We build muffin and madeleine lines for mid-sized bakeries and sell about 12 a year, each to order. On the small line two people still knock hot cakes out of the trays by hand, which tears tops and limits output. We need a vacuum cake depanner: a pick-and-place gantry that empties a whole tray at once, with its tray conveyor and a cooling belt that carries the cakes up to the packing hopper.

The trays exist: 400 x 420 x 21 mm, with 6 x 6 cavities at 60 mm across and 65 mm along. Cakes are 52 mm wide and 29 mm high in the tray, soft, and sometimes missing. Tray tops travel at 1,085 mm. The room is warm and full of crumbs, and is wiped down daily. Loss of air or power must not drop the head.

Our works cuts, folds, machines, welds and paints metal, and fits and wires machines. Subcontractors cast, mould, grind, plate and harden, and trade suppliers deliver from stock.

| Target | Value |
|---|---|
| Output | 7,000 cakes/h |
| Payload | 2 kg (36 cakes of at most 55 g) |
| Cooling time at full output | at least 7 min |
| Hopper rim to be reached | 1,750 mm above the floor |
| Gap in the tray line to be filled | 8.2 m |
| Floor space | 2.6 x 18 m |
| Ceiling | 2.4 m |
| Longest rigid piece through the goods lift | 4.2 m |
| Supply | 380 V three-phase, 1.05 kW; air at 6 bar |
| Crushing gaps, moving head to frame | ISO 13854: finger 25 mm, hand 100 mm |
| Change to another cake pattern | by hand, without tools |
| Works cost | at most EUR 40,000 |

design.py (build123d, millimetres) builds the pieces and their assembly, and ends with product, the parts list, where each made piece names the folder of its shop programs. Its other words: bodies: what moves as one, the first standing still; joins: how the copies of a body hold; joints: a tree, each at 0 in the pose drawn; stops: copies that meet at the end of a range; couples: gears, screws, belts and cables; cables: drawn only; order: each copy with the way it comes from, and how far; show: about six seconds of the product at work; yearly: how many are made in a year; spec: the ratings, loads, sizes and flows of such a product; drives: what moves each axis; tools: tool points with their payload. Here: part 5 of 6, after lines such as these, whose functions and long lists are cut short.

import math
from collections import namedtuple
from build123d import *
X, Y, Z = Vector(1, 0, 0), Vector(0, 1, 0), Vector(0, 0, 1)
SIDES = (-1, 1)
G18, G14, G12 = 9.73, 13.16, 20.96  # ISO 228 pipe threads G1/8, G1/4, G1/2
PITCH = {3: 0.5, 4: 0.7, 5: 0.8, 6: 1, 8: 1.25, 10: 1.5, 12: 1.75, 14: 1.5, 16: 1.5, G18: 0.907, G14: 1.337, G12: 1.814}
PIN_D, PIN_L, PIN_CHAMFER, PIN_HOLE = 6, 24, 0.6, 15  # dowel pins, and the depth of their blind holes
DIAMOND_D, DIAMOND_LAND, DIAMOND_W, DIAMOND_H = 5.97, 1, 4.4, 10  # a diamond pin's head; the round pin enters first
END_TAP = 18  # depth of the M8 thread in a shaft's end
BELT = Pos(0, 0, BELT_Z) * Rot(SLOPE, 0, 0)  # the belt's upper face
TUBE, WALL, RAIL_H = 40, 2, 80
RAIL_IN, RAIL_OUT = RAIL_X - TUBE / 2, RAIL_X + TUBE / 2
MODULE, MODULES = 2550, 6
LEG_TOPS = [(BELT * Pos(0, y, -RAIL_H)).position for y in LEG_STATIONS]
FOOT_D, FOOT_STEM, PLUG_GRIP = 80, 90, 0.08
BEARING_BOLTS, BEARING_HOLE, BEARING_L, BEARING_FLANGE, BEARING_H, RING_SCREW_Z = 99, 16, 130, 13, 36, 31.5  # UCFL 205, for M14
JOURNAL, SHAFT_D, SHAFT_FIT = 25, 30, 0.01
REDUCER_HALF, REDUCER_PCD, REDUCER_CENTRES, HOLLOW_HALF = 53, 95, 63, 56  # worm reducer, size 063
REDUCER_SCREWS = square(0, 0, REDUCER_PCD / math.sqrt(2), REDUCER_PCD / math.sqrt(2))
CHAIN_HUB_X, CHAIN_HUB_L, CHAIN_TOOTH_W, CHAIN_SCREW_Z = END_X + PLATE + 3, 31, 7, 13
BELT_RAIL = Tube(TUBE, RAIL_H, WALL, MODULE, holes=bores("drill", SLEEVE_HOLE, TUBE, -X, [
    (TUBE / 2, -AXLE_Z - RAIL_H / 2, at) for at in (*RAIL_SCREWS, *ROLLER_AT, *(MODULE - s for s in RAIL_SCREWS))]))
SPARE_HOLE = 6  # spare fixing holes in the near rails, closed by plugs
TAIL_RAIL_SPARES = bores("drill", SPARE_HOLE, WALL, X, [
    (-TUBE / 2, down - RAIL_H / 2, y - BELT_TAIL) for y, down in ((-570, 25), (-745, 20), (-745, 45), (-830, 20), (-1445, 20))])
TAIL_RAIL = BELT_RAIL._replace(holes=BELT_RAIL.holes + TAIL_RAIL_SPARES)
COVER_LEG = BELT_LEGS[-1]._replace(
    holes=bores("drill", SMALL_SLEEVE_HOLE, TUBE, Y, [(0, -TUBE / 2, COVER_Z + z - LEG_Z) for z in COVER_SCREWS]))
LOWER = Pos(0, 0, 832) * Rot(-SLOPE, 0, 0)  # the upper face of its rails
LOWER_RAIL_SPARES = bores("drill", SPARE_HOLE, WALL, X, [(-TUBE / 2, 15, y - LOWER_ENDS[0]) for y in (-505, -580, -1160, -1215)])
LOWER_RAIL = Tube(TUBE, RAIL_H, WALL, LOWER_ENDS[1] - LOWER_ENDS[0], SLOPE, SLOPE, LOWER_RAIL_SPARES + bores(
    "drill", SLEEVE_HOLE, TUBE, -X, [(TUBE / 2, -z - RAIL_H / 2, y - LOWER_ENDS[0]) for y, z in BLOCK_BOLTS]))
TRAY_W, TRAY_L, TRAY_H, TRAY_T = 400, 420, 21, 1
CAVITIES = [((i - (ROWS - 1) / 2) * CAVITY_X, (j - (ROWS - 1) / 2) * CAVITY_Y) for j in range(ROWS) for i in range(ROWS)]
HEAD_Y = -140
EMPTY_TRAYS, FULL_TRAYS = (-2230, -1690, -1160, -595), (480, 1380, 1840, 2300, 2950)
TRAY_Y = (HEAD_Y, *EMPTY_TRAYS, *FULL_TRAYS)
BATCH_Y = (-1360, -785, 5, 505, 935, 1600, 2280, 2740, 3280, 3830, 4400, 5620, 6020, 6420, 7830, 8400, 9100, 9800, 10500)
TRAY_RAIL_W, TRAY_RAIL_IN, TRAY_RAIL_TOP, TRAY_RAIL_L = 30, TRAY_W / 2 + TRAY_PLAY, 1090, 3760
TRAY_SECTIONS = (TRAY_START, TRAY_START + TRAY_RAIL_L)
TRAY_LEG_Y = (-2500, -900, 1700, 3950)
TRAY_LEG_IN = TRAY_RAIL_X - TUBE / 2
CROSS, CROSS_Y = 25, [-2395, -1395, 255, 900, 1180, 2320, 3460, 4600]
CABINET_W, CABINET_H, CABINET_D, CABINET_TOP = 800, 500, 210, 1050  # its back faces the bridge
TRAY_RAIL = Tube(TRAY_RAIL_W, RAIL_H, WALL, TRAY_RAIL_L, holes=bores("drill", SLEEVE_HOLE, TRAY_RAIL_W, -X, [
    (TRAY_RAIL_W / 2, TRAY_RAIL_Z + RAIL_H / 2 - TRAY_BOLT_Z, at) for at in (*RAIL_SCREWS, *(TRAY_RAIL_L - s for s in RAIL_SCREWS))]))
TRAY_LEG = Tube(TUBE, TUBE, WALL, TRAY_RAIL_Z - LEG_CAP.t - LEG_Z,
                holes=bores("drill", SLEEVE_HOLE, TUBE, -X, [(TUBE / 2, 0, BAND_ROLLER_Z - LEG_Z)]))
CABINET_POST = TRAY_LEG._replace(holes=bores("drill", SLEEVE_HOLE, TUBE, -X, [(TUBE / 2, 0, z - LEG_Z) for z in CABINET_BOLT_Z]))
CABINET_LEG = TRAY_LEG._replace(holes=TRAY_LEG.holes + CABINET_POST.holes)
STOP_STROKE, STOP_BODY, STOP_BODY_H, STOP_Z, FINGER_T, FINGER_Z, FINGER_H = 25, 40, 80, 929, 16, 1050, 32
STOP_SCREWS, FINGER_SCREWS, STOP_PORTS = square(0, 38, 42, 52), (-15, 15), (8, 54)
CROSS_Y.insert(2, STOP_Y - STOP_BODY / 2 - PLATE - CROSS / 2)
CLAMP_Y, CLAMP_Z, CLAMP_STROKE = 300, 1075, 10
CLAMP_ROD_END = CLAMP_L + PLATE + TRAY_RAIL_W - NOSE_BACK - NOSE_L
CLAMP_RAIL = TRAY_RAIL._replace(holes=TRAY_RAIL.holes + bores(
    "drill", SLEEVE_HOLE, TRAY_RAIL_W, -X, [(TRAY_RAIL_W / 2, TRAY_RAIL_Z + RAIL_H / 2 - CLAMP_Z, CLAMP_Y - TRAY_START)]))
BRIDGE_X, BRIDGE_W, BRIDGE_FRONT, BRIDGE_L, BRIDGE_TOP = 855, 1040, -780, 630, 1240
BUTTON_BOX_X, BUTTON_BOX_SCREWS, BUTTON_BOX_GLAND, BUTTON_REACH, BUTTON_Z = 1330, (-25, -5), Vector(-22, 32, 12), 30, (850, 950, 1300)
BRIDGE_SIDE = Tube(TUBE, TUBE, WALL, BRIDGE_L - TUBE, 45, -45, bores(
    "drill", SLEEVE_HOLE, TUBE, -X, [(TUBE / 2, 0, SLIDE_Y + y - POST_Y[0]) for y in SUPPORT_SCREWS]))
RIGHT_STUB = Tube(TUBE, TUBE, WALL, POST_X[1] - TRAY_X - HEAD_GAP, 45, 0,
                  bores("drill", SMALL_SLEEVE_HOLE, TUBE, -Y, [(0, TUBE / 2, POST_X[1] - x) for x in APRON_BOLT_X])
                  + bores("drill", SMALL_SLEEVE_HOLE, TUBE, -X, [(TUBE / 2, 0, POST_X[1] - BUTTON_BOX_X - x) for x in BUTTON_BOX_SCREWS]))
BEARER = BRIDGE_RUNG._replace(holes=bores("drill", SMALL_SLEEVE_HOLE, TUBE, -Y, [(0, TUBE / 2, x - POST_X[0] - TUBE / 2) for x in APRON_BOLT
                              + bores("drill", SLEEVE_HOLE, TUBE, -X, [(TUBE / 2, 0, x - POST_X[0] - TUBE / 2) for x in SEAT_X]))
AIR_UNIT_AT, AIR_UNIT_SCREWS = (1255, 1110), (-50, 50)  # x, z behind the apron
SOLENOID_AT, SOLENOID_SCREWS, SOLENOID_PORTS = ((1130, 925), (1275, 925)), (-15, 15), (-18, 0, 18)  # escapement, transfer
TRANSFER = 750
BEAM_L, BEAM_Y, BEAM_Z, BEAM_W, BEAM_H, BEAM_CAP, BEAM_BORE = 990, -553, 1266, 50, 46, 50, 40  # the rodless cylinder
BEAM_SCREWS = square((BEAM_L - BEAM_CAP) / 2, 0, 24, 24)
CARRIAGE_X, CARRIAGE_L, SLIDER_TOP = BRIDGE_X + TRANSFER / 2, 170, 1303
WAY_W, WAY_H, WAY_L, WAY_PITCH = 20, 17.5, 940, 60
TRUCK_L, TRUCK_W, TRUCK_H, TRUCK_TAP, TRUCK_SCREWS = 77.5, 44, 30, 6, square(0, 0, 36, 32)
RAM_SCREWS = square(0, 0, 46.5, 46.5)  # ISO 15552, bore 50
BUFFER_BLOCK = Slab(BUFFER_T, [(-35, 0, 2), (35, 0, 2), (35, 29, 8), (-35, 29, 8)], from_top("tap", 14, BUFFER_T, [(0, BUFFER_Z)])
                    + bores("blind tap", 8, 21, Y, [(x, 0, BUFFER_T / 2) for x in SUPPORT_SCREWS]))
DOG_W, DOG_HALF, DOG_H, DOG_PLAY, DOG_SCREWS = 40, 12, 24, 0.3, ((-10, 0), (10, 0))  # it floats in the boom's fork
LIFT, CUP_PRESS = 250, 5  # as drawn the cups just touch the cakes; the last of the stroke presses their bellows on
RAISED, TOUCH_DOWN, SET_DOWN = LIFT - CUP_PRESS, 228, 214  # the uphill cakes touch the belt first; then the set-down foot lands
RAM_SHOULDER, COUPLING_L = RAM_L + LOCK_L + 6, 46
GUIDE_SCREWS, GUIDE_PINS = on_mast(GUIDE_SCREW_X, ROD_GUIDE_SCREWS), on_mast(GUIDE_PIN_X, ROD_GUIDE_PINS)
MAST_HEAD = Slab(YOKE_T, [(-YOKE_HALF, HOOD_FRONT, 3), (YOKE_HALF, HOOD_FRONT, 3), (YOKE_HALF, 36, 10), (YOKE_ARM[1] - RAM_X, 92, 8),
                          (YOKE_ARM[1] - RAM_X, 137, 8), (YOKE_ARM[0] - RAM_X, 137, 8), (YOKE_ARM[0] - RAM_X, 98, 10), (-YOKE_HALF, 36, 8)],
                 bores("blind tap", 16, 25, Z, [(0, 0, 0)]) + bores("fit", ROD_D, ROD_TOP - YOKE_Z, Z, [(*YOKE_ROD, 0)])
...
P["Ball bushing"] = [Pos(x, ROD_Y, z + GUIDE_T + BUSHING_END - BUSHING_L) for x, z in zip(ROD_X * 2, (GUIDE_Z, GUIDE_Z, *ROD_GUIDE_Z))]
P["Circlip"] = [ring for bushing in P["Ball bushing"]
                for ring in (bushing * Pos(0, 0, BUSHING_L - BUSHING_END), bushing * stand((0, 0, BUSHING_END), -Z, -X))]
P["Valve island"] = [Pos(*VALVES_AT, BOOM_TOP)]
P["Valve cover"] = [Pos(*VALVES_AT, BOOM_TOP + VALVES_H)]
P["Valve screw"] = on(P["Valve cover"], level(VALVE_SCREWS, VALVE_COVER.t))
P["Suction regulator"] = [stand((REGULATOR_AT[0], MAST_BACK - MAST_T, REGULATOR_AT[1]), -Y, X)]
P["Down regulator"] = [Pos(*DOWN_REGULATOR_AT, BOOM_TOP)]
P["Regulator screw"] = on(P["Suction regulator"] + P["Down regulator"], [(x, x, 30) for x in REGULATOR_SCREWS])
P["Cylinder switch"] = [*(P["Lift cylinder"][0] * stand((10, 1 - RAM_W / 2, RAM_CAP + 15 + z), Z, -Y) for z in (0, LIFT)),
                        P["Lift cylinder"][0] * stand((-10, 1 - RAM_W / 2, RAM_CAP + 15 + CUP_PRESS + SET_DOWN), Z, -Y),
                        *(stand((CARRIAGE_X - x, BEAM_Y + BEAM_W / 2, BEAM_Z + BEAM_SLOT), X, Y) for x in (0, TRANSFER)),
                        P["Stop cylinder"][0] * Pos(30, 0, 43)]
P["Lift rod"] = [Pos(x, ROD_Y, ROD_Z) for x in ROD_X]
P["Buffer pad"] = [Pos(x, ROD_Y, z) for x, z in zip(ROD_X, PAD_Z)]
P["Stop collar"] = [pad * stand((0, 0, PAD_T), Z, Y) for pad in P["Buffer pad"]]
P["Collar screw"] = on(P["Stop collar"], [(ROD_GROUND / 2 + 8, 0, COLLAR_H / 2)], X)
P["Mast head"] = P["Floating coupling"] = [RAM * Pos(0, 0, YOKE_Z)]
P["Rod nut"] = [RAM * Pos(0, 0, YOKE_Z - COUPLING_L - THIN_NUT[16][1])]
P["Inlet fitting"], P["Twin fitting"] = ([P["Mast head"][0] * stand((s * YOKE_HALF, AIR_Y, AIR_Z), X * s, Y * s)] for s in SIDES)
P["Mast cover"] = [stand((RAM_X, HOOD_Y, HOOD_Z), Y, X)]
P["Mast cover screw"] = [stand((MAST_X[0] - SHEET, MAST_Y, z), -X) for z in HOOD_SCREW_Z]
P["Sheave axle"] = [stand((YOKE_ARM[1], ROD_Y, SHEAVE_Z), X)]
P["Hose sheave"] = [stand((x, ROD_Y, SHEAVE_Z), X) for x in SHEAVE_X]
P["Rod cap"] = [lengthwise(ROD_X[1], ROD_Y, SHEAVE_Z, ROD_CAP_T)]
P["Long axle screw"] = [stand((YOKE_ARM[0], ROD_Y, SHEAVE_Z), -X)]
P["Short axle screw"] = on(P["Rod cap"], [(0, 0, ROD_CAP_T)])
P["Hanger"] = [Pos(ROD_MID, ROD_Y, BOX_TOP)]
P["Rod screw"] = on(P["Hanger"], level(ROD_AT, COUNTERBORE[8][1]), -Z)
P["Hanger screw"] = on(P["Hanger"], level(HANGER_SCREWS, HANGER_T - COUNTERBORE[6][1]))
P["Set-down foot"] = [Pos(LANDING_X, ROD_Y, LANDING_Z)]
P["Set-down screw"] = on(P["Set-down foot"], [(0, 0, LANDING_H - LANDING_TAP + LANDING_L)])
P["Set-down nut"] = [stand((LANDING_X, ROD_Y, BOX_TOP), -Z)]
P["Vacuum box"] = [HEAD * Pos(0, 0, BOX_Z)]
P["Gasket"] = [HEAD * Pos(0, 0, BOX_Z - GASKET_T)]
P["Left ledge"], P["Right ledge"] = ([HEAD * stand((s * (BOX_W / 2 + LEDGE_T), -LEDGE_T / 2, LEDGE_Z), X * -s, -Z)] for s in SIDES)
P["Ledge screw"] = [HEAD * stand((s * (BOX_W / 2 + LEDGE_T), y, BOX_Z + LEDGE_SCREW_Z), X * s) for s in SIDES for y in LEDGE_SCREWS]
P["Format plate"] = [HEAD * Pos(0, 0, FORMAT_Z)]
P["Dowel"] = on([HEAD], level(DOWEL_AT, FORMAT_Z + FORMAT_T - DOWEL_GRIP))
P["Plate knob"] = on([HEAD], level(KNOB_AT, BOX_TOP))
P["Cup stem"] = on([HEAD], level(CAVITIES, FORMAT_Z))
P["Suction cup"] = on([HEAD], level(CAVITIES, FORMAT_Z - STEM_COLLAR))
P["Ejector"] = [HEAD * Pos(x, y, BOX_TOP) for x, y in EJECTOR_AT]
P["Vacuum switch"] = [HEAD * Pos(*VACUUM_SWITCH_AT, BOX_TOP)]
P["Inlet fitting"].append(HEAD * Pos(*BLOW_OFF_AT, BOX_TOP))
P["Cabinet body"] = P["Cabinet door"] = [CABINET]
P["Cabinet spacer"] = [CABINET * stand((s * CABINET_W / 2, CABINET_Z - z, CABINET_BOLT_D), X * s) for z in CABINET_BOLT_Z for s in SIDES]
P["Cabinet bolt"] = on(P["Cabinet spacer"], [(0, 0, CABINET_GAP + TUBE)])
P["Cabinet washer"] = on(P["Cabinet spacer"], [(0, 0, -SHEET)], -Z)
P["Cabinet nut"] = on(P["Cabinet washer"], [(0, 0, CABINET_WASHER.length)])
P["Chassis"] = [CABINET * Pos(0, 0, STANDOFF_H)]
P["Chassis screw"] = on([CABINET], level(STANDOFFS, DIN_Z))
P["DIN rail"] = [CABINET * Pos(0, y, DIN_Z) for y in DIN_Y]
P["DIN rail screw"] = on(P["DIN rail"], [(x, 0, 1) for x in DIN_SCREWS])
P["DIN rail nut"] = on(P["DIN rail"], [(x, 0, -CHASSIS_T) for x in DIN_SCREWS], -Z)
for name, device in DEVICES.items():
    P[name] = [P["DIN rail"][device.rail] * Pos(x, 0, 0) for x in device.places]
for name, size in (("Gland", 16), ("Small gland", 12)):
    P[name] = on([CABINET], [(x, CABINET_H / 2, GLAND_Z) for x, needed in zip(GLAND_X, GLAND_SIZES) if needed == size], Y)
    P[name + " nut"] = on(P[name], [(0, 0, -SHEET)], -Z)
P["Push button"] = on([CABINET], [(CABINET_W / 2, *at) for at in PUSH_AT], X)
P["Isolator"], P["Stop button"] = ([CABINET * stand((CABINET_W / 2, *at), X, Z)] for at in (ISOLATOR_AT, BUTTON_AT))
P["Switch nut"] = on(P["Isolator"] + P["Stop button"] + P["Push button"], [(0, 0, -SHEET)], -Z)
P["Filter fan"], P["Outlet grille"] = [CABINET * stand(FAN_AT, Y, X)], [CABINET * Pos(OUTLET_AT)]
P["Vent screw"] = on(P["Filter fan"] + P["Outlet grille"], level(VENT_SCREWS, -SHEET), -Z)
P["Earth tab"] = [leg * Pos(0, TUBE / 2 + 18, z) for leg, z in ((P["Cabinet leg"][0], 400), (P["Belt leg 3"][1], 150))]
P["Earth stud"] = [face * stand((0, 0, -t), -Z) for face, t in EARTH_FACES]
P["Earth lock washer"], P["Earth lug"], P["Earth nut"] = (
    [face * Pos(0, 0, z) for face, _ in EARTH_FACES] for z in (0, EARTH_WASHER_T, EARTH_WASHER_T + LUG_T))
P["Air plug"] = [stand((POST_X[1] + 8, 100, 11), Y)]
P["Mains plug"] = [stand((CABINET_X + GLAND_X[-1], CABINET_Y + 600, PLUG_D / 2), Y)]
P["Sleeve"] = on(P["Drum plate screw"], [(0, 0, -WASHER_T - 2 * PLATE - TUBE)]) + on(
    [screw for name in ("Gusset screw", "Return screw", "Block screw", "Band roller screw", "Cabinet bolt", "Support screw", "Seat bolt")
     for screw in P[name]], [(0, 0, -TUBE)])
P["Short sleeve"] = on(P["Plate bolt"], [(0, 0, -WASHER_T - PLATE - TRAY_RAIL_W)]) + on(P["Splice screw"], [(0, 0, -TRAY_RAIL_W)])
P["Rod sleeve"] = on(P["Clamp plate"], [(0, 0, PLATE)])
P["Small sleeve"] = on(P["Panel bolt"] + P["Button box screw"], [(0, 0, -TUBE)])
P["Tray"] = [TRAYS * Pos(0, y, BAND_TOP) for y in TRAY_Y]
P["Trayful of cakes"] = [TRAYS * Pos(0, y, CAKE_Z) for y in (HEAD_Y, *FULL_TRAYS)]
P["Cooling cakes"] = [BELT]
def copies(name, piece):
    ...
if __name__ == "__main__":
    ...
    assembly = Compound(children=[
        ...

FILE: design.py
        *copies("Ejector", make_ejector()),  # Ejector
        *copies("Vacuum switch", make_vacuum_switch()),  # Vacuum switch
        *copies("Cabinet body", make_cabinet_body()),  # Cabinet body
        *copies("Cabinet door", make_cabinet_door()),  # Cabinet door
        *copies("Cabinet spacer", make_cabinet_spacer()),  # Cabinet spacer
        *copies("Cabinet bolt", make_fastener("Cabinet bolt")),  # Cabinet bolt
        *copies("Cabinet washer", make_cabinet_washer()),  # Cabinet washer
        *copies("Cabinet nut", make_fastener("Cabinet nut")),  # Cabinet nut
        *copies("Chassis", make_chassis()),  # Chassis
        *copies("Chassis screw", make_fastener("Chassis screw")),  # Chassis screw
        *copies("DIN rail", make_din_rail()),  # DIN rail
        *copies("DIN rail screw", make_fastener("DIN rail screw")),  # DIN rail screw
        *copies("DIN rail nut", make_fastener("DIN rail nut")),  # DIN rail nut
        *copies("Breaker", make_device("Breaker")),  # Breaker
        *copies("Contactor", make_device("Contactor")),  # Contactor
        *copies("Inverter", make_device("Inverter")),  # Inverter
        *copies("Power supply", make_device("Power supply")),  # Power supply
        *copies("PLC", make_device("PLC")),  # PLC
        *copies("Safety relay", make_device("Safety relay")),  # Safety relay
        *copies("Terminal strip", make_device("Terminal strip")),  # Terminal strip
        *copies("Gland", make_gland(16)),  # Gland
        *copies("Gland nut", make_nut(16, (22, 5))),  # Gland nut
        *copies("Small gland", make_gland(12)),  # Small gland
        *copies("Small gland nut", make_nut(12, (17, 5))),  # Small gland nut
        *copies("Push button", make_push_button()),  # Push button
        *copies("Isolator", make_panel_switch(False)),  # Isolator
        *copies("Stop button", make_panel_switch(True)),  # Stop button
        *copies("Switch nut", make_nut(22, (27, 6))),  # Switch nut
        *copies("Filter fan", make_vent(True)),  # Filter fan
        *copies("Outlet grille", make_vent(False)),  # Outlet grille
        *copies("Vent screw", make_fastener("Vent screw")),  # Vent screw
        *copies("Earth tab", make_earth_tab()),  # Earth tab
        *copies("Door stop", make_door_stop()),  # Door stop
        *copies("Earth stud", make_fastener("Earth stud")),  # Earth stud
        *copies("Earth lock washer", make_earth_lock_washer()),  # Earth lock washer
        *copies("Earth lug", make_earth_lug()),  # Earth lug
        *copies("Earth nut", make_fastener("Earth nut")),  # Earth nut
        *copies("Air plug", make_air_plug()),  # Air plug
        *copies("Mains plug", make_mains_plug()),  # Mains plug
        *copies("Sleeve", make_sleeve()),  # Sleeve
        *copies("Short sleeve", make_short_sleeve()),  # Short sleeve
        *copies("Rod sleeve", make_rod_sleeve()),  # Rod sleeve
        *copies("Small sleeve", make_small_sleeve()),  # Small sleeve
        *copies("Tray", make_tray()),  # Tray
        *copies("Trayful of cakes", make_cakes(CAVITIES)),  # Trayful of cakes
        *copies("Cooling cakes", make_cakes([spot for y in BATCH_Y for spot in scattered(y)])),  # Cooling cakes
    ])


# ================================================================ product
def every(*names):
    return [f"{name}-{k + 1}" for name in names for k in range(len(PLACES[name]))]


def some(name, *numbers):
    return [f"{name}-{k}" for k in numbers]


def pair(name, k):
    """The left and the right copy of the kth pair."""
    return some(name, 2 * k + 1, 2 * k + 2)


def made(material, finish, *names):
    return {name: {"folder": name.lower().replace(" ", "_").replace("-", "_"), "material": material, "finish": finish} for name in names}


def bought(name, material, finish, grams, threads=(), **more):
    return {"bought": name, "material": material, "finish": finish, "grams": grams, **({"threads": threads} if threads else {}), **more}


def thread(d, length, way, *starts, male=False, pitch=None):
    return [{"male": male, "d": d, "pitch": pitch or PITCH[d], "from": list(Vector(at)), "to": list(Vector(at) + way * length)} for at in starts]


def tapped(slab):
    return [entry for hole in slab.holes if "tap" in hole.kind for entry in thread(hole.d, hole.depth, hole.way, hole.at)]


def each(how, first, second):
    return [[a, b, how] for a, b in zip(first, second, strict=True)]


def across(how, first, second):
    return [[a, b, how] for a in first for b in second]


def put(names, way=Z, travel=150):
    return {"put": [names] if isinstance(names, str) else names, "from": list(way), "travel": travel}


def driven(names, sign=1, travel=70):
    """Screws, nuts and plugs come along their own axis."""
    ways = {}
    for name in every(names) if isinstance(names, str) else names:
        piece, _, number = name.rpartition("-")
        way = Plane(PLACES[piece][int(number) - 1]).z_dir * sign
        ways.setdefault(tuple(round(v, 6) for v in way), []).append(name)
    return [put(group, way, travel) for way, group in ways.items()]


def aside(name, steps, way=Z, travel=300):
    return [{"group": name, "steps": steps}, put("@" + name, way, travel)]


def lay(body, corners, radius):
    """Points and directions along straight runs that meet in bends of that radius."""
    points = [Vector(c) for c in corners]
    ways = [(b - a).normalized() for a, b in zip(points, points[1:])]
    through = [(points[0], ways[0])]
    for corner, before, after in zip(points[1:], ways, ways[1:]):
        back = radius * math.tan(math.radians(before.get_angle(after)) / 2)
        through += [(corner - before * back, before), (corner + after * back, after)] if back > 3 else [(corner, after)]
    return [[body, list(p), list(w)] for p, w in (*through, (points[-1], ways[-1]))]


def coil(bodies, start, end, r, turns, first):
    """A spiral hose from one body to the other; it begins on the side first."""
    start, run, count = Vector(start), Vector(end) - Vector(start), round(4 * turns)
    plane = Plane(start, x_dir=first - run * (first.dot(run) / run.dot(run)), z_dir=run)
    spokes = [plane.x_dir, plane.y_dir, -plane.x_dir, -plane.y_dir]
    return [[bodies[2 * k > count], list(start + run * (k / count) + spokes[k % 4] * r),
             list((run + spokes[(k + 1) % 4] * (2 * math.pi * r * turns)).normalized())] for k in range(count + 1)]


def cable(d, finish, *through):
    return {"d": d, "finish": finish, "through": [point for part in through for point in part]}


def fixed(d, finish, *corners, body="frame"):
    return cable(d, finish, lay(body, corners, 3.3 * d))


def at(place, x, y, z):
    return (place * Pos(x, y, z)).position


STAINLESS, ALLOY, ACETAL = "stainless steel 304", "aluminium 6061-T6", "acetal (POM)"
GREY, SHADE, DARK, LIGHT = "#6e7674 paint", "#4a5450 paint", "#323b34 paint", "#a4a9aa paint"
BRIGHT, BLACK, NATURAL, MOTOR_GREY = "stainless steel", "black plastic", "#d5d8d4 plastic", "#5d6b78 paint"
BEARING_UNIT, RODLESS = "flange bearing unit UCFL 205, stainless sealed insert", "rodless air cylinder 40 x 750, cushioned, G1/4"
LIFTER, STOPPER = "air cylinder ISO 15552 50 x 250 with spring-applied rod lock", "stopper air cylinder 32 x 25, non-rotating 20 mm rod, 800 N blow"
BELT_DRIVE = "worm gearmotor 063, 100:1, induction motor 380 V 0.37 kW, 14 rpm"
TRAY_DRIVE = "worm gearmotor 063, 50:1, hollow shaft, brake motor 380 V 0.55 kW, 28 rpm"
WIDE_ROLLER, NARROW_ROLLER = "conveyor roller 40 x 570, axle tapped M8", "conveyor roller 40 x 394 with guide flanges, axle tapped M8"
CLAMPER, ENCLOSURE = "compact air cylinder 20 x 10", "stainless enclosure 800 x 500 x 210 with hinged, sealed and locked door, cut-outs to drawing"
LINEAR_GUIDE = "linear guide size 20, rail 940 with two sealed ball blocks, stainless"
REDUCER_THREADS = thread(8, 16, -Z, *level(REDUCER_SCREWS, REDUCER_HALF))
SOLENOID_THREADS = thread(5, 10, Y, *[(x, 0, 0) for x in SOLENOID_SCREWS])
BELT_UP, BELT_ON, LOWER_UP = Plane(BELT).z_dir, Plane(BELT).y_dir, Plane(LOWER).z_dir

PIECES = {
    **made(STAINLESS, GREY, "Belt rail", "Tail rail", "Leg strap", "Tail plate", "Drum plate", "Drive plate", "Take-up lug", "Thrust block",
           "Edge cover", "Drum guard", "Chain guard", "Drive cover", "Cover back", "Mast cover",
           "Bridge front tube", "Bridge side", "Left stub", "Right stub", "Long tie", "Cross tie", "Short tie", "Inner bracket", "Outer bracket"),
    **made(STAINLESS, SHADE, *LEGS, "Belt rung", "Gusset", "End gusset", "Lower rail", "Tray rung", "Tray rail", "Clamp rail", "Cross member",
           "Runner", "Hold down", "Splice plate", "Seat lug", "Sprocket plate", "Motor plate", "Idler plate", "Torque arm", "Stop bracket",
           "Clamp plate", "Sensor tab", "Button tab", "Door stop", "Cabinet rung", "Bridge rung", "Bridge strut", "Bearer", "Band guard", "Deck", "Bulkhead",
           "Nip hood", "Leg cap", "Sleeve", "Short sleeve", "Small sleeve", "Rod sleeve"),
    **made(STAINLESS, DARK, "Apron"),
    **made(STAINLESS, BRIGHT, "Bed panel", "Tail shaft", "Drum shaft", "Feed shaft", "Idler shaft", "Tail shell", "Drive shell", "Drum disc",
           "Chute", "Guard spacer", "Arm spacer", "Cabinet spacer", "Sheave axle", "Stop collar", "Cup stem", "Band sprocket", "Drive dog",
           "Striker", "Bed shim", "Left ledge", "Right ledge", "Earth tab"),
    **made("bearing steel 100Cr6", "chrome", "Lift rod"),
    **made(ALLOY, "aluminium", "Slide bed", "Carriage plate", "Boom", "Mast head", "Rod cap", "Hanger", "Vacuum box", "Format plate",
           "Switch rail", "Valve cover", "Buffer block", "Nip bar"),
    **made(ALLOY, DARK, "Mast plate", "Guide plate", "Rod guide", "Cloth spindle"),
    **made("galvanised steel DX51D", "zinc steel", "Chassis"),
    **made(ACETAL, NATURAL, "Stop finger"),
    **made(ACETAL, "#a9adab plastic", "Hose sheave"),
    **made(ACETAL, BLACK, "Spindle block"),
    **made("foam", NATURAL, "Gasket"),  # closed-cell, food grade
    **made("rubber NBR", "black rubber", "Buffer pad"),
    **{name: {"bought": size, "material": STAINLESS, "finish": BRIGHT} for name, size in FASTENERS.items()},
    "Dowel": bought("grooved pin ISO 8745 6 x 24", STAINLESS, BRIGHT, 5),
    "Locating pin": {"bought": f"ISO2338 {PIN_D}x{PIN_L}", "material": STAINLESS, "finish": BRIGHT},
    "Diamond pin": bought(f"diamond locating pin, ground, head {DIAMOND_D} 0/-0.01 x {DIAMOND_H}, shank {PIN_D} s6 x {PIN_L // 2}",
                          STAINLESS, BRIGHT, 4),
    "Circlip": bought("circlip DIN 471 32 x 1.5", "stainless spring steel 301", BRIGHT, 3.5, flexible=True),
    "Cabinet washer": bought("large washer ISO 7093 8.4 x 24 x 2", STAINLESS, BRIGHT, 6),
    "Cabinet body": bought(ENCLOSURE, STAINLESS, DARK, 15500, thread(6, STANDOFF_TAP, -Z, *level(STANDOFFS, STANDOFF_H))),
    "Cabinet door": bought(ENCLOSURE, STAINLESS, DARK, 6000),
    "Gland": {"bought": "GLAND M16"},
    "Small gland": {"bought": "GLAND M12"},
    "Small gland nut": bought("gland lock nut M12 x 1.5", "PA6", BLACK, 0.8, thread(12, 5, Z, (0, 0, 0), pitch=1.5)),
    "Guide rail": bought(LINEAR_GUIDE, "stainless steel 420", BRIGHT, 2080),
    "Guide block": bought(LINEAR_GUIDE, "stainless steel 420", BRIGHT, 300, thread(5, TRUCK_TAP, -Z, *level(TRUCK_SCREWS, TRUCK_H))),
    "Ball bushing": bought("self-aligning linear ball bushing 20 x 32 x 45, sealed, corrosion resistant", "bearing steel 100Cr6", BRIGHT, 70),
    "Air plug": bought("air coupling plug DN 7.2 for 12 mm hose", "brass C360", "chrome", 75),
    "Push button": bought("push button 22 mm, 24 V", "PC", BLACK, 35, thread(22, 12, -Z, (0, 0, 0), male=True, pitch=1)),
    "Grommet": bought("grommet for a 20 mm hole", "rubber EPDM", "black rubber", 3),
    "Gland nut": bought("gland lock nut M16 x 1.5", "PA6", BLACK, 2, thread(16, 5, Z, (0, 0, 0))),
    "Photocell nut": bought("sensor nut M18 x 1", STAINLESS, BRIGHT, 8, thread(18, 4, Z, (0, 0, 0), pitch=1)),
    "Switch nut": bought("panel nut M22 x 1", "PA6", BLACK, 3, thread(22, 6, Z, (0, 0, 0), pitch=1)),
    "Key": bought("parallel key DIN 6885 A 8 x 7 x 25", STAINLESS, BRIGHT, 10),
    "Long key": bought("parallel key DIN 6885 A 8 x 7 x 70", STAINLESS, BRIGHT, 30),
    "End washer": bought("shaft end washer 8.5 x 32 x 3", STAINLESS, BRIGHT, 18),
    "Foot": bought("levelling foot M16, pad 80", STAINLESS, SHADE, 300, thread(16, FOOT_STEM - 24, Z, (0, 0, 24), male=True, pitch=2)),
    "Leg insert": bought("threaded tube insert 40 x 40, M16", "PA6-GF30", BLACK, 60, thread(16, 33, Z, (0, 0, -3), pitch=2)),
    "Tube cap": bought("ribbed tube plug 40 x 40", "LDPE", BLACK, 8),
    "Belt rail cap": bought("ribbed tube plug 80 x 40", "LDPE", BLACK, 15),
    "Tray rail cap": bought("ribbed tube plug 80 x 30", "LDPE", BLACK, 13),
    "Hole plug": bought("ribbed blanking plug for a 6 mm hole", "LDPE", BLACK, 0.2),
    "Set-down foot": bought("rubber buffer 25 x 25 with M10 insert", "rubber NBR", "black rubber", 25,
                            thread(10, LANDING_TAP + 1, -Z, (0, 0, LANDING_H))),
    "Clamp nose": bought("rubber buffer 12 x 8 with M5 stud", "rubber NBR", "black rubber", 3, thread(5, 8, -Z, (0, 0, 0), male=True)),
    "Spindle knob": bought("star knob screw M6 x 20", "PA6", BLACK, 12, thread(6, 20, -Z, (0, 0, 0), male=True)),
    "Plate knob": bought("star knob screw M6 x 45", "PA6", BLACK, 17, thread(6, 45, -Z, (0, 0, 0), male=True)),
    "Bearing housing": bought(BEARING_UNIT, STAINLESS, BRIGHT, 500),
    "Bearing ring": bought(BEARING_UNIT, STAINLESS, BRIGHT, 130, thread(6, 4.5, X, (JOURNAL / 2, 0, RING_SCREW_Z))),
    "Return roller": bought(WIDE_ROLLER, "PVC", "#8c9496 plastic", 290),
    "Return axle": bought(WIDE_ROLLER, STAINLESS, BRIGHT, 680, thread(8, END_TAP, Z, (0, 0, -RAIL_IN)) + thread(8, END_TAP, -Z, (0, 0, RAIL_IN))),
    "Band roller": bought(NARROW_ROLLER, "PVC", "#8c9496 plastic", 250),
    "Band axle": bought(NARROW_ROLLER, STAINLESS, BRIGHT, 470,
                        thread(8, END_TAP, Z, (0, 0, -TRAY_LEG_IN)) + thread(8, END_TAP, -Z, (0, 0, TRAY_LEG_IN))),
    "Cooling belt": bought("PVC-coated fabric conveyor belt 540 x 2, food grade, finger spliced", "fabric", "#c9cbcc plastic", 38500),
    "Lagging": bought("drum lagging sleeve, 3 mm, crowned", "rubber NBR", "black rubber", 750),
    "Crumb cloth": bought("roll of baker's canvas band, 480 wide", "fabric", "#86765a plastic", 2600),
    "Wire band": bought("wire band, chain-edge mesh conveyor belt 100 wide, pitch 30", STAINLESS, "blackened steel", 15000),
    "Wear strip": bought("clip-on UHMW-PE wear strip for 5 mm bar", "HDPE", BLACK, 500),
    "Drive chain": bought("roller chain 08B-1, 52 links", "steel C45", "blackened steel", 460),
    "Chain sprocket": bought("sprocket 08B-1, 20 teeth, bore 25 with keyway", "steel C45", "zinc steel", 480,
                             thread(6, 9, -X, (25, 0, CHAIN_SCREW_Z))),
    "Belt gearmotor": bought(BELT_DRIVE, "aluminium A380", MOTOR_GREY, 10500, REDUCER_THREADS),
    "Belt gearmotor output": bought(BELT_DRIVE, "steel C45", "steel", 2400),
    "Tray gearmotor": bought(TRAY_DRIVE, "aluminium A380", MOTOR_GREY, 16000, REDUCER_THREADS),
    "Tray gearmotor output": bought(TRAY_DRIVE, "steel C45", "steel", 1900),
    "Transfer cylinder": bought(RODLESS, "aluminium 6063-T6", "aluminium", 4300,
                                thread(6, 14, -Y, *[(x, BEAM_W / 2 + 2, s * z) for s in SIDES for z, x in BEAM_SCREWS])),
    "Transfer piston": bought(RODLESS, ALLOY, "aluminium", 700, thread(6, 11, -X, *[(SLIDER_TOP - BEAM_Z, 0, z) for z, _ in DOG_SCREWS])),
    "Lift cylinder": bought(LIFTER, "aluminium 6063-T6", "aluminium", 2500, thread(8, 17, Z, *level(RAM_SCREWS, 0))),
    "Lift piston": bought(LIFTER, STAINLESS, "chrome", 1050, thread(16, 32, Z, (0, 0, RAM_SHOULDER), male=True)),
    "Stop cylinder": bought(STOPPER, "aluminium 6063-T6", "aluminium", 400),
    "Stop piston": bought(STOPPER, STAINLESS, BRIGHT, 340, thread(5, 12, -Z, *[(x, 0, FINGER_Z - STOP_Z) for x in FINGER_SCREWS])),
    "Clamp cylinder": bought(CLAMPER, "aluminium 6063-T6", "aluminium", 120),
    "Clamp piston": bought(CLAMPER, STAINLESS, BRIGHT, 45, thread(5, 10, -Z, (0, 0, CLAMP_ROD_END))),
    "Floating coupling": bought("self-aligning rod coupling M16 x 1.5", "steel C45", "zinc steel", 320,
                                thread(16, 20, Z, (0, 0, 0), male=True) + thread(16, 26, Z, (0, 0, -COUPLING_L))),
    "Shock absorber": bought("shock absorber M14 x 1.5, 20 J", STAINLESS, BRIGHT, 70, thread(14, 79, -Z, (0, 0, -6), male=True)),
    "Valve island": bought("valve island, five 3/2 solenoid valves 24 V 1 W, with fieldbus node and sensor inputs", "PBT-GF30", BLACK, 900),
    "Suction regulator": bought("air pressure regulator G1/4 with gauge", "aluminium A380", LIGHT, 190),
    "Down regulator": bought("air pressure regulator G1/4, 0.1 to 1 bar, with return check valve", "aluminium A380", LIGHT, 140),
    "Air unit": bought("air service unit G1/2: lockable valve, filter regulator, fine filter, soft-start dump valve 24 V 2 W, pressure switch",
                       "aluminium A380", LIGHT, 1900, thread(5, 10, Y, *[(x, 0, 0) for x in AIR_UNIT_SCREWS])),
    "Escapement valve": bought("5/2 solenoid valve G1/8, 24 V 1 W, with Y fittings", "aluminium A380", LIGHT, 120, SOLENOID_THREADS),
    "Transfer valve": bought("5/3 solenoid valve G1/8, closed centre, 24 V 1 W", "aluminium A380", LIGHT, 170, SOLENOID_THREADS),
    "Inlet fitting": bought("push-in fitting G1/4, 8 mm", "PBT-GF30", BLACK, 16, thread(G14, 9, -Z, (0, 0, 0), male=True)),
    "Twin fitting": bought("push-in Y fitting G1/4, 2 x 8 mm", "PBT-GF30", BLACK, 26, thread(G14, 9, -Z, (0, 0, 0), male=True)),
    "Ejector": bought("air-jet vacuum ejector G1/2 with silencer", ALLOY, "aluminium", 110, thread(G12, 12, -Z, (0, 0, 0), male=True)),
    "Suction cup": bought("suction cup 30, 2.5 bellows, stroke 20, with crumb screen, food grade", "silicone", "#4f86c6 plastic", 6),
    "Cylinder switch": bought("magnetic cylinder switch 24 V, clip-in", "PA6", BLACK, 8),
    "Rail switch": bought("diffuse photocell 24 V, block type, range 25 mm", "PA6", BLACK, 15),
    "Vacuum switch": bought("vacuum switch G1/8, 24 V", "PBT-GF30", BLACK, 25, thread(G18, 8, -Z, (0, 0, 0), male=True)),
    "Photocell": bought("diffuse photocell M18 x 1, 24 V", STAINLESS, BRIGHT, 60, thread(18, 58, Z, (0, 0, -28), male=True, pitch=1)),
    "Button box": bought("emergency stop station, two channels, 24 V", "PC", BLACK, 180,
                         thread(5, 12, Z, *[(x, 0, 0) for x in BUTTON_BOX_SCREWS])),
    "Stop button": bought("emergency stop button 22 mm, two channels, 24 V", "PC", "#c0281e plastic", 70,
                          thread(22, 12, -Z, (0, 0, 0), male=True, pitch=1)),
    "Isolator": bought("main isolator switch, three poles, 400 V 16 A", "PA6 V0", "#d9b310 plastic", 140,
                       thread(22, 12, -Z, (0, 0, 0), male=True, pitch=1)),
    "Filter fan": bought("cabinet filter fan 24 V 4 W, 50 m3/h", "PC-ABS V0", BLACK, 260, thread(4, 8, Z, *level(VENT_SCREWS, 0))),
    "Outlet grille": bought("cabinet outlet grille 120 x 120", "PC-ABS V0", BLACK, 90, thread(4, 8, Z, *level(VENT_SCREWS, 0))),
    "Earth lock washer": bought("toothed lock washer DIN 6798 A 6.4", STAINLESS, BRIGHT, 0.35),
    "Earth lug": bought("ring cable lug M6, 2.5 mm2", "copper", "zinc steel", 2),
    "Mains plug": bought("mains plug IEC 60309, 400 V 16 A, 3P + N + PE", "PA6 V0", "#c0281e plastic", 180),
    "DIN rail": bought("mounting rail EN 60715 35 x 7.5", "galvanised steel DX51D", "zinc steel", 230),
    "Breaker": bought("circuit breaker, three poles, 400 V C6, rail clip", "PA6 V0", NATURAL, 340),
    "Contactor": bought("contactor, three poles, 400 V 9 A, coil 24 V, rail clip", "PA6 V0", "#55595c plastic", 480),
    "Inverter": bought("frequency inverter 380 V 0.75 kW with torque limit and brake relay, rail clip", "PC-ABS V0", "#2e3236 plastic", 900),
    "Power supply": bought("power supply 24 V 5 A, rail clip", "aluminium 5052-H32", "aluminium", 600),
    "PLC": bought("PLC 24 V, 16 inputs, 16 outputs, fieldbus, rail clip", "PC-ABS V0", "#55595c plastic", 480),
    "Safety relay": bought("safety relay 24 V, two channels, manual reset, rail clip", "PA6 V0", "#d9b310 plastic", 200),
    "Terminal strip": bought("terminal blocks 2.5 mm2 with earth terminals, rail clip", "PA6 V0", "#8c9496 plastic", 450),
    "Tray": bought("baking tray 400 x 420, 6 x 6 cavities, PTFE coated", "aluminium 5052-H32", "#4c474b paint", 900, prop=True),
    "Trayful of cakes": bought("36 cakes of 30 g", "cake", "#93412a plastic", 30 * len(CAVITIES), prop=True),
    "Cooling cakes": bought("batches of 30 g cakes", "cake", "#8e3520 plastic", 30 * len(CAVITIES) * len(BATCH_Y), prop=True),
}
for name, slab in (("Buffer block", BUFFER_BLOCK), ("Mast head", MAST_HEAD), ("Vacuum box", VACUUM_BOX), ("Format plate", FORMAT_PLATE)):
    PIECES[name]["threads"] = tapped(slab)
PIECES["Cup stem"]["threads"] = thread(G18, STEM_THREAD - STEM_RELIEF, Z, (0, 0, STEM_RELIEF), male=True)

# All welds are TIG. Screws on the gantry, the shafts and the reducers have thread locker, and pipe threads have sealant;
# neither stands among the joins
LEG_PAIRS = [every(f"Belt leg {k + 1}") for k in range(len(LEG_TOPS))]
LEG_PAIRS[-1].insert(0, "Cover leg-1")
TRAY_LEG_PAIRS = [pair("Tray leg", 0), pair("Tray leg", 1), ["Tray leg-5", "Cabinet leg-1"], some("Tray leg", 6, 7)]
BELT_RAIL_PAIRS, TRAY_RAIL_PAIRS = ([rails[k:k + 2] for k in range(0, len(rails), 2)]
                                    for rails in (every("Tail rail", "Belt rail"), every("Clamp rail", "Tray rail")))
CHEEKS = every("Tail plate", "Drive plate", "Drum plate", "Sprocket plate", "Motor plate", "Idler plate")  # in the order of their bearings

SLEEVED = {"Belt rail": BELT_RAIL, "Tail rail": TAIL_RAIL, "Cover leg": COVER_LEG, "Lower rail": LOWER_RAIL, "Tray rail": TRAY_RAIL,
           "Clamp rail": CLAMP_RAIL, "Tray leg": TRAY_LEG, "Cabinet leg": CABINET_LEG, "Cabinet post": CABINET_POST, "Bridge side": BRIDGE_SIDE,
           "Right stub": RIGHT_STUB, "Bearer": BEARER}
SEATS = [(copy, at(place, *(hole.at + hole.way * (hole.depth / 2))))
         for name, tube in SLEEVED.items() for copy, place in zip(every(name), P[name]) for hole in tube.holes if hole.d != SPARE_HOLE]
SLEEVE_IN = {copy: min(SEATS, key=lambda seat: (seat[1] - middle).length)[0] for name in ("Sleeve", "Short sleeve", "Small sleeve", "Rod sleeve")
             for copy, middle in zip(every(name), (at(place, 0, 0, TUBE / 2) for place in P[name]))}
ON_CHEEK = dict(zip(every("Edge cover", "Thrust block"), CHEEKS[:4] + every("Tail plate", "Idler plate")))
GUSSET_PAIRS = [pair("End gusset", 0), *(pair("Gusset", k) + pair("Leg strap", k) for k in range(MODULES - 1)), pair("End gusset", 1)]
LEG_RUNGS = [some("Belt rung", k + 1, *([k + 6] if k > 4 else [])) for k in range(len(LEG_TOPS))]
SECTION_CROSS = [[f"Cross member-{k + 1}" for k, y in enumerate(CROSS_Y) if start < y < start + TRAY_RAIL_L] for start in TRAY_SECTIONS]
JOINS = [
    *(join for legs, rungs, gussets in zip(LEG_PAIRS, LEG_RUNGS, GUSSET_PAIRS)
      for join in across("weld", rungs, legs) + each("weld", gussets, legs * (len(gussets) // 2))),
    *(join for k, rails in enumerate(BELT_RAIL_PAIRS) for join in across("weld", pair("Bed panel", k), rails)),
    *each("weld", every("Take-up lug"), BELT_RAIL_PAIRS[0] + TRAY_RAIL_PAIRS[1]),
    *each("weld", SLEEVE_IN, SLEEVE_IN.values()), *each("weld", ON_CHEEK, ON_CHEEK.values()),
    *each("weld", every("Earth tab", "Button tab"), ["Cabinet leg-1", "Belt leg 3-2", "Tray leg-2", "Belt leg 1-1", "Belt leg 7-1"]),
    *across("weld", ["Cabinet rung-1"], every("Cabinet leg", "Cabinet post")), ["Door stop-1", "Cabinet post-1", "weld"],
    *each("weld", every("Lower rail") * 3, LEG_PAIRS[0] + LEG_PAIRS[1] + every("Lower leg")),
    *across("weld", ["Belt rung-8"], every("Lower leg")), *across("weld", some("Belt rung", 9, 10), every("Lower rail")),
    *across("weld", pair("Drum disc", 0), ["Tail shaft-1", "Tail shell-1"]), *across("weld", pair("Drum disc", 1), ["Drum shaft-1", "Drive shell-1"]),
    ["Lagging-1", "Drive shell-1", "glue"], ["Cover back-1", "Drive cover-1", "weld"],
    # The cloth is wound on one spindle and taped to the other. Both turn by hand once their knobs are eased
    ["Crumb cloth-1", "Cloth spindle-1", "tie"], ["Crumb cloth-1", "Cloth spindle-2", "glue"],
    *(join for k, y in enumerate(TRAY_LEG_Y) for join in across("weld", [f"Tray rung-{k + 1}"], TRAY_LEG_PAIRS[k])
      + each("weld", pair("Leg cap", k) * 2, TRAY_LEG_PAIRS[k] + TRAY_RAIL_PAIRS[y > TRAY_SECTIONS[1]])),
    *(join for k, cross in enumerate(SECTION_CROSS)
      for join in across("weld", [*cross, f"Bulkhead-{k + 1}"], TRAY_RAIL_PAIRS[k] + every("Runner")[4 * k:4 * k + 4])),
    *each("weld", every("Hold down", "Seat lug"), TRAY_RAIL_PAIRS[0] * 2), *each("weld", every("Deck"), every("Band guard")),
    *each("weld", every("Stop bracket", "Sensor tab", "Clamp plate"), [*some("Cross member", 3, 3, 2), "Clamp rail-1"]),
    *across("weld", ["Bridge front tube-1"], every("Bridge side", "Long tie", "Short tie") + pair("Bridge leg", 0)),
    *each("weld", every("Left stub", "Right stub") * 3, every("Bridge side", "Long tie") + pair("Bridge leg", 1)),
    *across("weld", ["Cross tie-1"], every("Long tie", "Short tie")),
    *each("weld", every("Bridge leg") * 3, every("Bridge side") * 2 + every("Bridge strut") * 2 + some("Bridge rung", 1, 1, 2, 2)),
    *across("weld", ["Bearer-1"], pair("Bridge leg", 1)),
    *each("weld", every("Inner bracket", "Outer bracket") * 2, every("Bridge side", "Long tie")),
    *each("press", every("Leg insert"), every(*LEGS)), *each("press", every("Tube cap"), ["Left stub-1", "Right stub-1", "Cabinet post-1"]),
    *each("press", every("Belt rail cap", "Tray rail cap"), BELT_RAIL_PAIRS[0] + BELT_RAIL_PAIRS[-1] + every("Clamp rail", "Tray rail")),
    *each("press", every("Hole plug"), every("Tail rail") * len(TAIL_RAIL_SPARES) + sorted(every("Lower rail") * len(LOWER_RAIL_SPARES))),
    *each("clamp", every("Wear strip"), every("Runner")),
    *each("snap", every("Circlip"), sorted(every("Ball bushing") * 2)),
    *each("glue", every("Buffer pad"), every("Stop collar")), ["Gasket-1", "Vacuum box-1", "glue"],
    *each("clamp", every("Cylinder switch"), ["Lift cylinder-1"] * 3 + ["Transfer cylinder-1"] * 2 + ["Stop cylinder-1"]),
    *across("press", every("Dowel"), ["Vacuum box-1"]),
    *each("press", every("Suction cup"), every("Cup stem")),  # stretched over the barb
    *each("press", every("Locating pin"), ["Mast plate-1"] * (len(GUIDE_PINS) - 1) + every("Boom", "Carriage plate")),
    *each("press", every("Diamond pin"), every("Mast plate", "Boom", "Carriage plate")),
    *(join for name, device in DEVICES.items() for join in across("clamp", every(name), [f"DIN rail-{device.rail + 1}"])),
    *each("rests", every("Trayful of cakes")[1:], every("Tray")[-len(FULL_TRAYS):]),
]


def rings(k):
    return pair("Bearing ring", k) + pair("Ring screw", k)


def hubs(*numbers):
    return some("Key", *numbers) + some("Hub screw", *numbers)


ROLLERS = every("Return roller", "Band roller")
EARTH_POINT = ("Earth stud", "Earth lock washer", "Earth lug", "Earth nut")
TRAY_LOADS = [[]] * (len(TRAY_Y) - len(FULL_TRAYS)) + [[cakes] for cakes in every("Trayful of cakes")[1:]]
BODIES = {
    "frame": [],
    "carriage": every("Carriage plate", "Guide block", "Guide block screw", "Striker", "Striker screw", "Transfer piston", "Drive dog",
                      "Dog screw", "Boom", "Boom screw", "Mast screw", "Lift cylinder", "Mast plate", "Guide plate", "Rod guide", "Guide screw",
                      "Locating pin", "Diamond pin", "Ball bushing", "Circlip", "Mast cover", "Mast cover screw", "Valve island", "Valve cover",
                      "Valve screw", "Suction regulator", "Down regulator", "Regulator screw") + some("Cylinder switch", 1, 2, 3),
    # The sheaves are free on their axle, but their hoses move with them, so they have no joint
    "head": every("Lift piston", "Lift rod", "Buffer pad", "Stop collar", "Collar screw", "Mast head", "Floating coupling", "Rod nut",
                  "Inlet fitting", "Twin fitting", "Sheave axle", "Hose sheave", "Rod cap", "Long axle screw", "Short axle screw", "Hanger",
                  "Rod screw", "Hanger screw", "Set-down screw", "Set-down nut", "Set-down foot", "Vacuum box", "Gasket", "Left ledge",
                  "Right ledge", "Ledge screw", "Format plate", "Dowel", "Plate knob", "Cup stem", "Suction cup", "Ejector", "Vacuum switch"),
    "stop": every("Stop piston", "Stop finger", "Finger screw"),
    "clamp": every("Clamp piston", "Clamp nose"),
    "door": [*every("Cabinet door", "Outlet grille"), *every("Vent screw")[4:], *(f"{name}-3" for name in EARTH_POINT)],
    "belt motor shaft": ["Belt gearmotor output-1", "Chain sprocket-1", *hubs(1)],
    "tail drum": ["Tail shaft-1", "Tail shell-1", *pair("Drum disc", 0), *rings(0)],
    "drive drum": ["Drum shaft-1", "Drive shell-1", "Lagging-1", "Chain sprocket-2", *pair("Drum disc", 1), *rings(1), *hubs(2)],
    "feed shaft": [*every("Feed shaft", "Tray gearmotor output", "Long key", "End washer", "End screw"), *every("Band sprocket")[:4],
                   *rings(2), *hubs(3, 4, 5, 6)],
    "idler shaft": ["Idler shaft-1", *every("Band sprocket")[4:], *rings(3), *hubs(7, 8, 9, 10)],
    **{roller.lower(): [roller] for roller in ROLLERS},
    "picked cakes": ["Trayful of cakes-1"],
    "cooling cakes": ["Cooling cakes-1"],
    **{tray.lower(): [tray, *load] for tray, load in zip(every("Tray"), TRAY_LOADS)},
}


def hinge(name, body, place, axis, **more):
    return {"name": name, "type": "hinge", "on": "frame", "moves": body, "at": list(place.position), "axis": list(axis), **more}


def slide(name, base, body, place, axis, end, start=0, **more):
    return {"name": name, "type": "slide", "on": base, "moves": body, "at": list(place.position), "axis": list(axis), "range": [start, end], **more}


BELT_STEP, BELT_RUN, TRAY_RUN = 500, 2000, 700  # the belt steps on by more than a batch's length for each tray
LEFT_BEHIND = Vector(-TRANSFER, 0, TOUCH_DOWN - RAISED) + BELT_ON * BELT_STEP / 2  # the released cakes, as the returning head sees them
INDEX, CLEARED = FULL_TRAYS[0] - HEAD_Y, TRAY_L + 40  # the next tray's way to the finger; the emptied tray's way past it
TRAY_SLIDES = dict(zip((tray.lower() for tray in every("Tray")), TRAY_Y))
NEXT_TRAY = list(TRAY_SLIDES)[-len(FULL_TRAYS)]
TRAY_RUNS = {**dict.fromkeys(TRAY_SLIDES, TRAY_RUN), NEXT_TRAY: INDEX}

JOINTS = [
    slide("transfer", "frame", "carriage", P["Guide block"][0] * Pos(0, 0, WAY_H / 2), -X, TRANSFER, after={"lift": RAISED}),
    slide("lift", "carriage", "head", P["Ball bushing"][0], Z, RAISED, -CUP_PRESS),
    slide("tray stop", "frame", "stop", P["Stop piston"][0], -Z, STOP_STROKE),
    slide("tray clamp", "frame", "clamp", P["Clamp piston"][0], X, CLAMP_STROKE),
    hinge("tray feed", "feed shaft", BAND_SHAFTS[0], X),
    hinge("cooling belt", "belt motor shaft", P["Belt gearmotor"][0], -X),
    hinge("idler shaft", "idler shaft", BAND_SHAFTS[1], X),
    hinge("tail drum", "tail drum", DRUMS[0], -X),
    hinge("drive drum", "drive drum", DRUMS[1], -X),
    hinge("cabinet door", "door", CABINET * Pos(HINGE_X, HINGE_Y[0], HINGE_Z), -Z, range=[0, 90], holds_by=every("Cabinet door", "Cabinet body")),
    # The return strands turn the rollers that they lie on; these have no couples
    *(hinge(roller.lower(), roller.lower(), place, X) for roller, place in zip(ROLLERS, P["Return roller"] + P["Band roller"])),
    # These slides are no axes: cakes hang on the cups by suction, and cakes and trays ride on the belts by friction
    slide("release", "head", "picked cakes", P["Trayful of cakes"][0], LEFT_BEHIND.normalized(), LEFT_BEHIND.length,
          loose=True, after={"lift": RAISED, "cake travel": BELT_RUN}),
    slide("cake travel", "frame", "cooling cakes", BELT, BELT_ON, BELT_RUN, loose=True),
    *(slide(tray, "frame", tray, place, -Y, TRAY_RUNS[tray], loose=True,
            after={"lift": RAISED, "tray stop": STOP_STROKE, **{ahead: TRAY_RUNS[ahead] for ahead, y in TRAY_SLIDES.items() if y < TRAY_SLIDES[tray]}})
      for tray, place in zip(TRAY_SLIDES, P["Tray"])),
]


def sleeves(tubes):
    return driven([sleeve for sleeve, tube in SLEEVE_IN.items() if tube in tubes], travel=45)


def leg_frame(name, legs, rungs, plates=()):
    return aside(name, [put(legs[0]), put(rungs, X), put(legs[1], X), *sleeves(legs), *([put(plates)] if plates else [])])


def cheek(k):
    """An end plate with its bearing bolted on slides onto its journal."""
    s, welded = SIDES[k % 2], [copy for copy, owner in ON_CHEEK.items() if owner == CHEEKS[k]]
    return aside(f"cheek {k + 1}", [
        put(CHEEKS[k]), *(put(copy, X * s) for copy in welded), put([f"Bearing housing-{k + 1}", f"Bearing ring-{k + 1}"], X * -s),
        *driven([f"Ring screw-{k + 1}"], travel=10), *driven(pair("Bearing bolt", k)), *driven(pair("Bearing washer", k), travel=25),
        *driven(pair("Bearing nut", k), travel=25)], X * s, 220)


def drum(k, shaft, *shells):
    return [put(shaft), put(pair("Drum disc", k)[0], -X), put(pair("Drum disc", k)[1], X), *(put(shell, X, 700) for shell in shells),
            *cheek(2 * k), *cheek(2 * k + 1), put(f"Nip bar-{k + 1}", BELT_ON * -SIDES[k]), *driven(every("Nip bar screw")[4 * k:4 * k + 4])]


def band_shaft(k, shaft):
    wheels, numbers = every("Band sprocket")[4 * k:], range(4 * k + 3, 4 * k + 7)
    return [put(shaft), put(some("Key", *numbers)), *(put(wheels[i], X * SIDES[i // 2], 330) for i in (1, 0, 2, 3)),
            *driven(some("Hub screw", *numbers)), *cheek(2 * k + 4), *cheek(2 * k + 5)]


def guide(name, *numbers):
    return aside(name.lower(), [put(name), put(some("Ball bushing", *numbers)),
                                *driven([ring for k in numbers for ring in pair("Circlip", k - 1)], travel=15)], Y)


def earthed(*numbers):
    return [step for name in EARTH_POINT for step in driven(some(name, *numbers), travel=45)]


def by_the_door(steps):
    return [{"put": step["put"], "path": [list(Vector(step["from"]) * step["travel"]), list(Y * 2 * CABINET_D)]} for step in steps]


def hooked_on(name, steps, *moves):
    """Built aside; it leaves its place by these moves."""
    return [{"group": name, "steps": steps}, {"put": ["@" + name], "path": [list(move) for move in moves]}]


ORDER = [
    # frames
    *(step for k, parts in enumerate(zip(LEG_PAIRS, LEG_RUNGS, GUSSET_PAIRS)) for step in leg_frame(f"belt stand {k + 1}", *parts)),
    *leg_frame("lower stand", every("Lower leg"), ["Belt rung-8"]),
    put(every("Lower rail")), put(some("Belt rung", 9, 10)), *sleeves(every("Lower rail")),
    *(step for k, rails in enumerate(BELT_RAIL_PAIRS) for step in aside(f"belt module {k + 1}", [
        put(rails[0]), *(put(panel, X) for panel in pair("Bed panel", k)), put(rails[1], X), *sleeves(rails),
        *([put(pair("Take-up lug", 0))] if k == 0 else [])], BELT_UP)),
    *driven("Gusset screw"), put(every("Return axle", "Return roller"), -BELT_UP, 60), *driven("Return screw"),
    *aside("bridge top", [
        put("Bridge front tube-1"), put(every("Bridge side"), Y), put(every("Long tie", "Short tie"), Y), put("Cross tie-1"),
        put(every("Left stub", "Right stub"), Y), put(every("Inner bracket", "Outer bracket")), put(every("Bridge leg"), -Z),
        put(every("Bridge strut"), -Z, 400), put(every("Bridge rung"), -Z, 400), put("Bearer-1", Y),
        *sleeves(every("Bridge side", "Right stub", "Bearer"))]),
    *(step for k in range(len(TRAY_LEG_Y)) for step in leg_frame(f"tray stand {k + 1}", TRAY_LEG_PAIRS[k], [f"Tray rung-{k + 1}"], pair("Leg cap", k))),
    *aside("near tray section", [
        put("Clamp rail-1"), put(SECTION_CROSS[0], X), put("Tray rail-1", X), *sleeves(TRAY_RAIL_PAIRS[0]),
        put(every("Stop bracket", "Sensor tab"), Y), put("Bulkhead-1", -Y), put(every("Runner")[:4]),
        put(every("Hold down", "Seat lug", "Clamp plate"))], -Y, 2000),
    *aside("far tray section", [
        put("Tray rail-2"), put(SECTION_CROSS[1], X), put("Tray rail-3", X), *sleeves(TRAY_RAIL_PAIRS[1]), put("Bulkhead-2", Y),
        put(every("Runner")[4:]), put(pair("Take-up lug", 1))]),
    put(every("Splice plate")), *driven("Splice screw"),
    *driven("Seat bolt"), put(every("Plate washer")[-2:], Z, 20), put(every("Plate nut")[-2:], Z, 20),
    put("Cabinet rung-1", X), put("Cabinet post-1", X), *sleeves(["Cabinet post-1"]), put(every("Earth tab", "Door stop"), Y), put(every("Button tab"), -Z, 50),
    *driven(every("Leg insert", "Tube cap", "Belt rail cap", "Tray rail cap"), -1, 31), *driven("Hole plug", travel=10), *driven("Foot", -1),
    # cooling conveyor
    *(step for k in range(4) for step in aside(f"take-up {k + 1}", [put(f"Take-up screw-{k + 1}"), *driven([f"Take-up nut-{k + 1}"], -1)],
                                               Plane(P["Take-up screw"][k]).z_dir, 50)),
    *aside("tail end", drum(0, "Tail shaft-1", "Tail shell-1"), -BELT_ON),
    *aside("drive end", drum(1, "Drum shaft-1", "Drive shell-1", "Lagging-1"), BELT_ON),
    *driven(every("Plate washer")[:8]), *driven("Drum plate screw"), *driven(every("Plate nut")[:8], travel=18),
    {"put": ["Cooling belt-1"], "in_place": "threaded"},  # and then hot spliced
    put(every("Belt gearmotor", "Belt gearmotor output"), X), *driven(every("Reducer screw")[:4]),
    put(pair("Key", 0), BELT_UP, 20), put(every("Chain sprocket"), -X), *driven(pair("Hub screw", 0), travel=30),
    {"put": ["Drive chain-1"], "in_place": "opened"},  # at its connecting link
    put(every("Guard spacer"), -X), put("Chain guard-1", -X), *driven("Guard screw"),
    *aside("drive cover", [put("Drive cover-1"), put("Cover back-1", Y)], -Z, 500),
    put(every("Spindle block"), LOWER_UP, 80), *driven("Block screw"), put(every("Cloth spindle"), LOWER_UP, 80), *driven("Spindle knob", travel=30),
    {"put": ["Crumb cloth-1"], "in_place": "wound"},
    # tray conveyor
    put(every("Wear strip"), Z, 15),
    *aside("tray stop", [put(every("Stop cylinder", "Stop piston")), put("Stop finger-1"), *driven("Finger screw"), put("Cylinder switch-6", X)], Y, 60),
    *driven("Stop screw"), put(every("Photocell"), -Z, 60), put(some("Photocell nut", 1, 3), -Z, 50), put(some("Photocell nut", 2, 4), Z, 40),
    *aside("tray clamp", [put(every("Clamp cylinder", "Clamp piston")), *driven("Clamp nose")], -X, 60), *driven("Clamp screw"),
    put(every("Band axle", "Band roller"), -Y, 60), *driven("Band roller screw"),
    *aside("feed end", band_shaft(0, "Feed shaft-1"), -Y), *aside("idler end", band_shaft(1, "Idler shaft-1"), Y),
    *driven(every("Plate washer")[8:-2]), *driven("Plate bolt"), *driven(every("Plate nut")[8:-2], travel=18),
    {"put": every("Wire band"), "in_place": "threaded"},
    put("Long key-1"),
    *aside("tray drive", [put(every("Tray gearmotor", "Tray gearmotor output")), put("Torque arm-1", -X), *driven(every("Reducer screw")[4:])], X),
    put("Arm spacer-1"), *driven("Arm bolt"), *driven("Arm nut"), put("End washer-1", X), *driven("End screw"),
    *(step for k, s in enumerate(SIDES) for step in aside(f"end box {k + 1}", [put(f"Band guard-{k + 1}"), put(f"Deck-{k + 1}")], Y * s, 330)),
    put("Nip hood-1"), put("Drum guard-1", -BELT_UP), put("Chute-1", BELT_ON), *driven("Nip guard screw"),
    # apron and cabinet
    *aside("apron", [put("Apron-1"), put(every("Grommet", "Air unit", "Escapement valve", "Transfer valve"), Y), *driven("Apron screw")], Y),
    *driven("Panel bolt"), *driven("Panel nut", travel=14),
    *(put(box, Plane(place).y_dir) for box, place in zip(every("Button box"), P["Button box"])), *driven(every("Button box screw", "Button tab screw")),
    *aside("cabinet", [
        put("Cabinet body-1"), *driven(every("Gland", "Small gland", "Filter fan")),
        *by_the_door(driven(every("Gland nut", "Small gland nut") + every("Vent screw")[:4], travel=50) + earthed(1, 2, 6))], Z, 600),
    *earthed(4, 5),
    put(every("Cabinet spacer"), Y), *driven("Cabinet bolt"), *driven("Cabinet washer", travel=14), *driven("Cabinet nut", travel=14),
    # transfer slide
    put("Switch rail-1", Y), *driven("Switch rail screw"), put("Rail switch-1", -Y), *driven("Rail switch screw"),
    *aside("transfer cylinder", [put(every("Transfer cylinder", "Transfer piston")), put(some("Cylinder switch", 4, 5), Y), put("Drive dog-1"),
                                 *driven("Dog screw")], Y, 80),
    *driven("Bracket screw"), put(every("Bed shim")),
    *aside("slide", [
        put("Slide bed-1"), *(put([rail, *every("Guide block")[k::2]]) for k, rail in enumerate(every("Guide rail"))),
        put([screw for screw, place in zip(every("Guide rail screw"), P["Guide rail screw"]) if place.position.X < BRIDGE_X]),
        {**put([screw for screw, place in zip(every("Guide rail screw"), P["Guide rail screw"]) if place.position.X > BRIDGE_X]),
         "aside": dict.fromkeys(every("Guide block"), [-TRANSFER, 0, 0])},
        *aside("carriage", [put("Carriage plate-1"), put(["Locating pin-7", "Diamond pin-3"]), put("Striker-1", -Z), *driven("Striker screw")]),
        *driven("Guide block screw")]),
    *(step for k, s in enumerate(SIDES) for step in aside(f"buffer {k + 1}", [
        put(f"Buffer block-{k + 1}"), put(f"Shock absorber-{k + 1}", X * -s), put(f"Shock absorber nut-{k + 1}", X * -s)], (Z, X)[k])),
    *driven(every("Support screw", "Tie screw"), travel=120),
    # mast and head
    *aside("mast", [
        put("Boom-1"), put(["Locating pin-6", "Diamond pin-2"]), put(every("Lift cylinder", "Lift piston")), put(some("Cylinder switch", 1, 2, 3), -Y),
        put("Mast plate-1"), *driven("Mast screw"), put([*every("Locating pin")[:-2], "Diamond pin-1"], Y),
        *guide("Guide plate-1", 1, 2), *guide("Rod guide-1", 3), *guide("Rod guide-2", 4),
        *driven("Guide screw"), put("Valve island-1"), put("Valve cover-1"), *driven("Valve screw"),
        put("Suction regulator-1", -Y), put("Down regulator-1"), *driven("Regulator screw"), put("Mast cover-1", -Y), *driven("Mast cover screw"),
        put(every("Lift rod"), -Z, 450), put(every("Buffer pad"), Z, 320), put(every("Stop collar"), Z, 320), *driven("Collar screw"),
        put("Rod nut-1"), *aside("mast head", [put("Mast head-1"), put("Floating coupling-1", -Z), *driven(["Inlet fitting-1", "Twin fitting-1"])]),
        *aside("sheaves", [put("Sheave axle-1"), *(put(sheave, X) for sheave in every("Hose sheave"))]),
        put("Rod cap-1"), *driven(every("Long axle screw", "Short axle screw")),
        *aside("hanger", [put("Hanger-1"), put("Set-down screw-1"), put("Set-down nut-1", -Z), put("Set-down foot-1", -Z)], -Z), *driven("Rod screw"),
        *aside("vacuum box", [
            put("Vacuum box-1"), put(every("Dowel"), -Z), *driven([*every("Ejector", "Vacuum switch"), "Inlet fitting-2"]), put("Gasket-1", -Z),
            put("Left ledge-1", -X), put("Right ledge-1", X), *driven("Ledge screw")], -Z),
        *driven("Hanger screw")]),
    *driven("Boom screw"),

    *hooked_on("format plate", [put("Format plate-1"), put(every("Cup stem"), -Z, 20), put(every("Suction cup"), -Z, 20)],
               Z * (1.5 - LEDGE_DROP), Y * TRAY_L),
    *driven("Plate knob", travel=50),
